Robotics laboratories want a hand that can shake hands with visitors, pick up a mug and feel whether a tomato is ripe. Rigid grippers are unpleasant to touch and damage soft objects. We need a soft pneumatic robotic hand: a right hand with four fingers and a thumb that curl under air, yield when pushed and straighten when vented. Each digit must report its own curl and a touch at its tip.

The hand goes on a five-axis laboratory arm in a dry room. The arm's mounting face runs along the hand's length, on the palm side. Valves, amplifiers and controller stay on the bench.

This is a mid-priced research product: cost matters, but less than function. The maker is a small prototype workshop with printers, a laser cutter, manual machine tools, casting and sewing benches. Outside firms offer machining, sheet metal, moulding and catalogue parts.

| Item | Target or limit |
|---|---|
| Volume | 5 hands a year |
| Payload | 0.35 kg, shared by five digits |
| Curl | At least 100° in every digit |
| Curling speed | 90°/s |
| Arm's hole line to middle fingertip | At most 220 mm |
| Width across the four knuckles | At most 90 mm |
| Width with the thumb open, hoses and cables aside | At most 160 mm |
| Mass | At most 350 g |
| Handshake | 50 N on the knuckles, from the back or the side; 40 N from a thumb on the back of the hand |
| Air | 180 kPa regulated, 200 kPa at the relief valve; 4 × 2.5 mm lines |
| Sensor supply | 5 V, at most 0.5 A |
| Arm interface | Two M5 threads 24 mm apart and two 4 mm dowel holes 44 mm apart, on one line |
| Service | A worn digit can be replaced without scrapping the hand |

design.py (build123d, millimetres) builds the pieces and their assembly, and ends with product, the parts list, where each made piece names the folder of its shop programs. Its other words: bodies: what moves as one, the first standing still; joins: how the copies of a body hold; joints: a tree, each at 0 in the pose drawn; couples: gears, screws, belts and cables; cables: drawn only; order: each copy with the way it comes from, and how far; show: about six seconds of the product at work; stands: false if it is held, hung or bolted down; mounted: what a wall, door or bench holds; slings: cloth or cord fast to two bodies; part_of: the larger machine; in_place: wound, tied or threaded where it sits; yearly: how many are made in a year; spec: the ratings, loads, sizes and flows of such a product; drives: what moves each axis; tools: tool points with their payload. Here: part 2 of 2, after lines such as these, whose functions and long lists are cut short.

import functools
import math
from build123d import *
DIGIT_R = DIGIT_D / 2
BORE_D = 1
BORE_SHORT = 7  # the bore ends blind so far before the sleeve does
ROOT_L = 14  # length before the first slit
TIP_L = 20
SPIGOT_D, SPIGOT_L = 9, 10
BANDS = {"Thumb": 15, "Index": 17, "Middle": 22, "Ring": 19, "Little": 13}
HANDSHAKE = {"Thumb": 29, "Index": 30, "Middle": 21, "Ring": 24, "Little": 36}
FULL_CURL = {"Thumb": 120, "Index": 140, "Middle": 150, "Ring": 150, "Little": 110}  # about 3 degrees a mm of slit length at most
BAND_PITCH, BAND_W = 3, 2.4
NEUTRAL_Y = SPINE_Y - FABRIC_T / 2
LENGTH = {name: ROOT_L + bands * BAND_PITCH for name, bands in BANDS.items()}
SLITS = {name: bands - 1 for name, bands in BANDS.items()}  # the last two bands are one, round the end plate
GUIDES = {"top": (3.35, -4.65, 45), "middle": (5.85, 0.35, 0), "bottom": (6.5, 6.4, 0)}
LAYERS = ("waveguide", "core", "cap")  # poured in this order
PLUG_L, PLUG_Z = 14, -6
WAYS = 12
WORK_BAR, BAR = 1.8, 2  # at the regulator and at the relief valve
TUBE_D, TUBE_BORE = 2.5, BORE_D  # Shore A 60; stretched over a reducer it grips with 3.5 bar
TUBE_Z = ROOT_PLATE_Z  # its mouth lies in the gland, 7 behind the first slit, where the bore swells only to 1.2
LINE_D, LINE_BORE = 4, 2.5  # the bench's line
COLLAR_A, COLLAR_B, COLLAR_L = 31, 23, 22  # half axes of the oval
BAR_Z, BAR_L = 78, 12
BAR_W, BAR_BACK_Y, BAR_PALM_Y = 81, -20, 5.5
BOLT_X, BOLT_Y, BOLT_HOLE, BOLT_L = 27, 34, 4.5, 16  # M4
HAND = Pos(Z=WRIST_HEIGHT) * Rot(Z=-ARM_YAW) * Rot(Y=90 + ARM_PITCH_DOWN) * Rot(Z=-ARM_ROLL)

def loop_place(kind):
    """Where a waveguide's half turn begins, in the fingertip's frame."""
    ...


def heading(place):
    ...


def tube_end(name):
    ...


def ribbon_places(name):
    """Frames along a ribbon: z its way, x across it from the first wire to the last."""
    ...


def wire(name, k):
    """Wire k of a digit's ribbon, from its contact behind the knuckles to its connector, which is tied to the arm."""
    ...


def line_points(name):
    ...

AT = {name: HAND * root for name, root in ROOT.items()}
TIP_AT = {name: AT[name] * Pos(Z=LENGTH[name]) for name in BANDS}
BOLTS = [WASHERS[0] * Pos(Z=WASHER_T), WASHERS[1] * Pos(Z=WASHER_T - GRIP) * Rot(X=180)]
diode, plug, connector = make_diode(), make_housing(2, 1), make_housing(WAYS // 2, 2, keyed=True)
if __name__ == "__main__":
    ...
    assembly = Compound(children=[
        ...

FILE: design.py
        *[HAND * ribbon_places(name)[-1] * Pos(Z=PLUG_L) * connector for name in BANDS],  # Ribbon connector
    ])


# ======================================================================== product
NUMBER = {name: k + 1 for k, name in enumerate(BANDS)}
CURL_OF = {name: f"{name.lower()} curl" for name in BANDS}
HALF_OF = {name: f"same bend, half way along the {name.lower()}" for name in BANDS}
PIVOT = 0.42
MOMENT_A_BAR = 0.122  # N m: the air acts on the 175 mm2 inside the sleeve, 7 mm from its strip
RUBBER_MOMENT = {"Thumb": 0.143, "Index": 0.143, "Middle": 0.136, "Ring": 0.141, "Little": 0.145}  # N m at full curl: body 31 kPa, waveguides 220 kPa in shear


def optic(piece, name, kind):
    return f"{piece}-{(NUMBER[name] - 1) * len(GUIDES) + list(GUIDES).index(kind) + 1}"


def point(place):
    return [round(v, 2) for v in place.position]


def way(place, sign=1):
    return [round(v, 4) for v in heading(place) * sign]


def digit_pieces(name):
    folder = name.lower()
    pieces = {
        # platinum silicone of Shore 00-30, poured in a printed mould
        f"{name} actuator": {"folder": f"{folder}_actuator", "material": "silicone", "finish": "#e3a898 translucent silicone rubber"},
        f"{name} sleeve": {"folder": f"{folder}_sleeve", "material": "fabric", "finish": "#e0c4be fabric"},
        f"{name} air tube": {"bought": f"silicone tube {TUBE_D} x {TUBE_BORE}, Shore A 60, 3 bar, cut to length", "material": "silicone", "finish": "#c8cce0 plastic", "tube": TUBE_D, "grams": 0.8},
        f"{name} air line": {"bought": f"polyurethane tube {LINE_D} x {LINE_BORE}, 10 bar, cut to length", "material": "TPU", "finish": "#7884b8 plastic", "tube": LINE_D, "grams": 1.4},
    }
    for kind in GUIDES:
        pieces[f"{name} {kind} waveguide"] = {"folder": f"{folder}_{kind}_waveguide", "material": "silicone", "finish": "#c8502e silicone rubber"}
        # two-part polyurethane rubber, poured cold: clear, 0.3 MPa, index 1.46
        pieces[f"{name} {kind} core"] = {"folder": f"{folder}_{kind}_core", "material": "rubber", "finish": "clear"}
        pieces[f"{name} {kind} cap"] = {"folder": f"{folder}_{kind}_cap", "material": "silicone", "finish": "#c8502e silicone rubber"}
    return pieces


def digit_joins(name):
    body, sleeve, tube, n = f"{name} actuator-1", f"{name} sleeve-1", f"{name} air tube-1", NUMBER[name]
    joins = [
        # Silicone adhesive on the primed socket holds 280 mm2 of cuff; a blade cuts it to change the digit
        [sleeve, "Palm-1", "glue"],
        [tube, body, "glue"],  # silicone adhesive on 86 mm2 in the spigot, against a thrust of 1 N
        [f"Root plate-{n}", sleeve, "glue"], [f"End plate-{n}", sleeve, "glue"],  # epoxy, 100 mm2 each
        [f"Diode plate-{n}", f"Root plate-{n}", "glue"],  # epoxy on the three pins; it sets with the mould's cap and ferrule on, which centre the plates
        *[[body, insert, "overmould"] for insert in (sleeve, f"Diode plate-{n}", f"Root plate-{n}", f"End plate-{n}")],
        [f"Fingertip-{n}", body, "overmould"], [f"Fingertip-{n}", f"Tip plate-{n}", "overmould"],
        [f"Cable tie-{n}", body, "clamp"], [tube, "Grommet-1", "glue"],
        [f"Reducer-{n}", tube, "press"], [f"Reducer-{n}", f"{name} air line-1", "press"],
    ]
    for kind in GUIDES:
        guide, core, cap = (f"{name} {kind} {layer}-1" for layer in LAYERS)
        joins += [[core, guide, "overmould"], [cap, guide, "overmould"], [body, guide, "overmould"], [f"Fingertip-{n}", guide, "overmould"]]
        for end in ("LED", "Photodiode"):
            diode = optic(end, name, kind)
            joins += [[diode, guide, "press"], [diode, f"Diode plate-{n}", "glue"], [body, diode, "overmould"], [optic(f"{end} plug", name, kind), diode, "press"]]
    return joins


def cast_in(name):
    """The fabric and the rubber cords that run from the root to the tip of a digit."""
    return [f"{name} sleeve-1", *[f"{name} {kind} {layer}-1" for kind in GUIDES for layer in LAYERS]]


def bend(name, joint, body, part):
    """A digit has one freedom, an even bend along its slit length. The section at part of that length turns by that part of the curl."""
    place = AT[name] * Pos(0, NEUTRAL_Y, ROOT_L + PIVOT * part * SLITS[name] * BAND_PITCH)
    return {"name": joint, "type": "hinge", "on": "palm", "moves": body, "at": point(place), "axis": way(place * Rot(Y=-90)),
            "range": [0, part * FULL_CURL[name]], "flexes": f"{name} actuator-1"}


def drive(name):
    """What the air's moment leaves at full curl, at the regulator's and at the relief valve's pressure; a straighter digit has more."""
    rated, peak = (round(MOMENT_A_BAR * bar - RUBBER_MOMENT[name], 3) for bar in (WORK_BAR, BAR))
    return {"joint": CURL_OF[name], "by": [f"{name} air tube-1", f"{name} actuator-1"], "rated": rated, "peak": peak, "speed": 90}


def digit_steps(name):
    """A digit is finished on the bench, with its tube, tie and harness, and tried for leaks and three signals. Then tube and ribbon are fed through the socket and the collar, and it is glued in."""
    n, out, back, palm_side = NUMBER[name], way(AT[name]), way(AT[name], -1), way(AT[name] * Rot(X=-90))
    steps = [{"group": f"{name} {kind} sensor", "steps": [
        {"put": [f"{name} {kind} waveguide-1"]},
        {"put": [f"{name} {kind} core-1"], "in_place": "poured"},
        {"put": [f"{name} {kind} cap-1"], "in_place": "poured"}]} for kind in GUIDES]
    steps.append({"group": name, "steps": [
        {"put": [f"Root plate-{n}", f"End plate-{n}"]},
        {"put": [f"@{name} top sensor"], "in_place": "threaded"},
        {"put": [f"@{name} middle sensor"], "in_place": "threaded"},
        {"put": [f"{name} sleeve-1"], "from": out, "travel": LENGTH[name] + 10},
        {"put": [f"@{name} bottom sensor"], "from": palm_side, "travel": 25},
        *[{"put": [optic("LED", name, kind), optic("Photodiode", name, kind)], "from": back, "travel": 6} for kind in GUIDES],
        {"put": [f"Diode plate-{n}"], "from": back, "travel": 25},
        {"put": [f"{name} actuator-1"], "from": back, "travel": 25},  # poured round what is there
        {"put": [f"Tip plate-{n}"], "from": way(TIP_AT[name] * loop_place("bottom") * Rot(X=-90)), "travel": 10},
        {"put": [f"Fingertip-{n}"], "from": out, "travel": 25},
        {"put": [f"{name} air tube-1"], "from": back, "travel": SPIGOT_L + TUBE_Z + 3},
        {"put": [f"Cable tie-{n}"], "in_place": "tied"},
        *[{"put": [optic(f"{end} plug", name, kind)], "from": back, "travel": 10} for kind in GUIDES for end in ("LED", "Photodiode")]]})
    return steps + [{"put": [f"@{name}"], "from": out, "travel": 35}]


def bolt_steps(k):
    return [{"put": [f"Washer-{k + 1}"], "from": way(HAND), "travel": 3}, {"put": [f"Screw-{k + 1}"], "from": way(BOLTS[k]), "travel": BOLT_L + 1},
            {"put": [f"Nut-{k + 1}"], "from": way(BOLTS[k], -1), "travel": 8}]


def line_steps(name):
    outward = way(HAND * Rot(Y=90))
    return [{"put": [f"Reducer-{NUMBER[name]}"], "from": outward, "travel": 7}, {"put": [f"{name} air line-1"], "from": outward, "travel": 7}]


def curls(*angles):
    """Thumb to little finger, in degrees from straight."""
    return {CURL_OF[name]: angle for name, angle in zip(BANDS, angles)}


product = {
    "name": "Soft pneumatic robot hand with optical waveguide sensing",
    "yearly": 5,
    "part_of": "five-axis laboratory robot arm",
    "stands": False,
    "mounted": ["Bracket-1"],
    "pieces": {
        "Palm": {"folder": "palm", "material": "resin", "finish": "#929cc0 plastic"},
        "Window": {"folder": "window", "material": "resin", "finish": "clear"},
        "Wrist ring": {"folder": "wrist_ring", "material": "acrylic", "finish": "clear"},
        "Wrist plate": {"folder": "wrist_plate", "material": "acrylic", "finish": "clear"},
        "Bracket": {"folder": "bracket", "material": "aluminium 6063-T6", "finish": "aluminium"},
        "Grommet": {"folder": "grommet", "material": "silicone", "finish": "#d8d8d8 silicone rubber"},
        "Screw": {"bought": f"ISO4762 M4x{BOLT_L}", "finish": "blackened steel"},
        "Nut": {"bought": "ISO10511 M4"},
        "Washer": {"bought": "large or penny washer ISO7093 M4, 12 x 1, zinc steel", "material": "mild steel", "finish": "zinc steel", "grams": 0.77},
        **{key: piece for name in BANDS for key, piece in digit_pieces(name).items()},
        "Root plate": {"folder": "root_plate", "material": "resin", "finish": "clear"},
        "End plate": {"folder": "end_plate", "material": "resin", "finish": "clear"},
        "Diode plate": {"folder": "diode_plate", "material": "resin", "finish": "clear"},
        "Fingertip": {"folder": "fingertip", "material": "silicone", "finish": "#e0d0cc translucent silicone rubber"},
        "Tip plate": {"folder": "tip_plate", "material": "resin", "finish": "#929cc0 plastic"},
        "LED": {"bought": "infrared LED T-1, 875 nm, 1.5 V 20 mA", "material": "epoxy", "finish": "#b83030 plastic", "grams": 0.12},
        "Photodiode": {"bought": "silicon PIN photodiode T-1, 380 to 1100 nm", "material": "epoxy", "finish": "#d8c850 plastic", "grams": 0.12},
        "LED plug": {"bought": "LED socket housing 1x2 with contacts for 0.4 to 0.55 mm leads, 2.54 mm, 1 A", "material": "PA6", "finish": "black plastic", "grams": 0.25},
        "Photodiode plug": {"bought": "LED socket housing 1x2 with contacts for 0.4 to 0.55 mm leads, 2.54 mm, 1 A", "material": "PA6", "finish": "black plastic", "grams": 0.25},
        "Ribbon connector": {"bought": "polarised crimp housing 2x6 with key and contacts, 2.54 mm, 3 A", "material": "PA6", "finish": "black plastic", "grams": 1.5},
        "Cable tie": {"bought": "subminiature cable tie 1.8 x 71, nylon, 36 N", "material": "PA6", "finish": "white plastic", "grams": 0.1},
        "Reducer": {"bought": "barbed hose reducer 1/16 to 3/32 inch, nylon, 8 bar", "material": "PA6", "finish": "#c8cce0 plastic", "grams": 0.05},
    },
    "bodies": {
        "palm": ["Palm-1"],
        **{f"{name.lower()} length": [f"{name} actuator-1", *cast_in(name)] for name in BANDS},
        **{f"{name.lower()} tip": [f"Fingertip-{n}", f"Tip plate-{n}", f"End plate-{n}"] for name, n in NUMBER.items()},
    },
    "joins": [["Window-1", "Palm-1", "snap"], ["Grommet-1", "Palm-1", "press"], ["Wrist ring-1", "Palm-1", "glue"], ["Wrist plate-1", "Palm-1", "glue"], ["Wrist ring-1", "Wrist plate-1", "glue"],
              *[join for name in BANDS for join in digit_joins(name)]],
    "joints": [*[bend(name, HALF_OF[name], f"{name.lower()} length", 0.5) for name in BANDS], *[bend(name, CURL_OF[name], f"{name.lower()} tip", 1) for name in BANDS]],
    # No gearing: both hinges are stations of the same piece of rubber
    "couples": [{"follows": HALF_OF[name], "drive": CURL_OF[name], "ratio": 0.5, "between": [f"{name} actuator-1", f"Fingertip-{n}"]} for name, n in NUMBER.items()],
    # Sleeve and waveguides are cast in: they bend and stretch with the actuator, and neither fold nor stop it
    "slings": [[copy, "palm", f"{name.lower()} tip"] for name in BANDS for copy in cast_in(name)],
    "drives": [drive(name) for name in BANDS],
    "tools": [{"on": f"Fingertip-{n}", "at": point(TIP_AT[name] * Pos(0, DIGIT_R, TIP_L - DIGIT_R)), "payload_kg": 0.07} for name, n in NUMBER.items()],  # 0.35 kg in all
    # Valves, amplifiers and controller stand on the bench; the cables end at their connectors.
    # Air, regulated to 180 kPa and relieved at 200: a fill and a vent valve for each digit, both shut to hold a curl -> blue line -> reducer -> air tube -> bore. The stop button cuts the valves' supply, and the digits vent.
    # The controller shuts a digit's fill valve when its top waveguide reads full curl, so only a digit that is held back sees the regulator's whole pressure
    # 5 V, 0.3 A, from the bench supply: a series resistor for each LED (20 mA) -> wires 1 to 6 of the digit's ribbon (bottom, middle, top; anode and cathode) -> LED plugs.
    "cables": [wire(name, k) for name in BANDS for k in range(WAYS)],
    "order": [
        {"put": ["Palm-1"]},
        {"put": ["Wrist ring-1"], "from": way(HAND, -1), "travel": 10},
        {"put": ["Wrist plate-1"], "from": way(HAND, -1), "travel": 8},
        {"put": ["Bracket-1"], "from": way(HAND, -1), "travel": 10},
        *bolt_steps(0),
        *bolt_steps(1),
        *[step for name in BANDS for step in digit_steps(name)],
        *[{"put": [f"Ribbon connector-{n}"], "from": way(HAND * ribbon_places(name)[-1]), "travel": 10} for name, n in NUMBER.items()],
        {"put": ["Grommet-1"], "in_place": "opened"},
        {"put": ["Window-1"], "from": way(HAND * Rot(X=90)), "travel": 20},
        *[step for name in sorted(BANDS, key=lambda name: -tube_end(name).X) for step in line_steps(name)],
    ],
    "show": [
        {"move": curls(*HANDSHAKE.values()), "seconds": 0.6},  # handshake
        {"move": curls(60, 105, 120, 120, 100), "seconds": 1.2},  # grasp
        {"move": curls(0, 0, 0, 0, 0), "seconds": 1.4},  # vented and open
        {"move": curls(0, 0, 50, 0, 0), "seconds": 0.6},  # the middle finger probes for softness
        {"move": curls(85, 105, 15, 15, 15), "seconds": 1.4},  # thumb and index finger pinch
        {"move": curls(*HANDSHAKE.values()), "seconds": 1},
    ],
    "spec": {
        "grams": 290,
        "flows": [{"of": "air", "bar": BAR, "in": point(HAND * Pos(line_points(name)[-1] + (line_points(name)[-2] - line_points(name)[-1]).normalized())),
                   "out": point(AT[name] * Pos(Z=LENGTH[name] - BORE_SHORT - BAND_PITCH)), "bore": BORE_D} for name in BANDS],
        "loads": [  # a firm handshake: the shake at the knuckles, and a thumb on the window
            {"on": "Palm-1", "newtons": 50, "way": way(HAND * Rot(X=-90)), "at": point(HAND * Pos(0, BAR_BACK_Y, BAR_Z + BAR_L / 2))},
            {"on": "Palm-1", "newtons": 50, "way": way(HAND * Rot(Y=90)), "at": point(HAND * Pos(-BAR_W / 2, 0, BAR_Z + BAR_L / 2))},
            {"on": "Window-1", "newtons": 40, "way": way(HAND * Rot(X=-90)), "at": point(HAND * Pos(0, (BAR_BACK_Y - COLLAR_B) / 2, (COLLAR_L + BAR_Z) / 2))},
        ],
    },
}
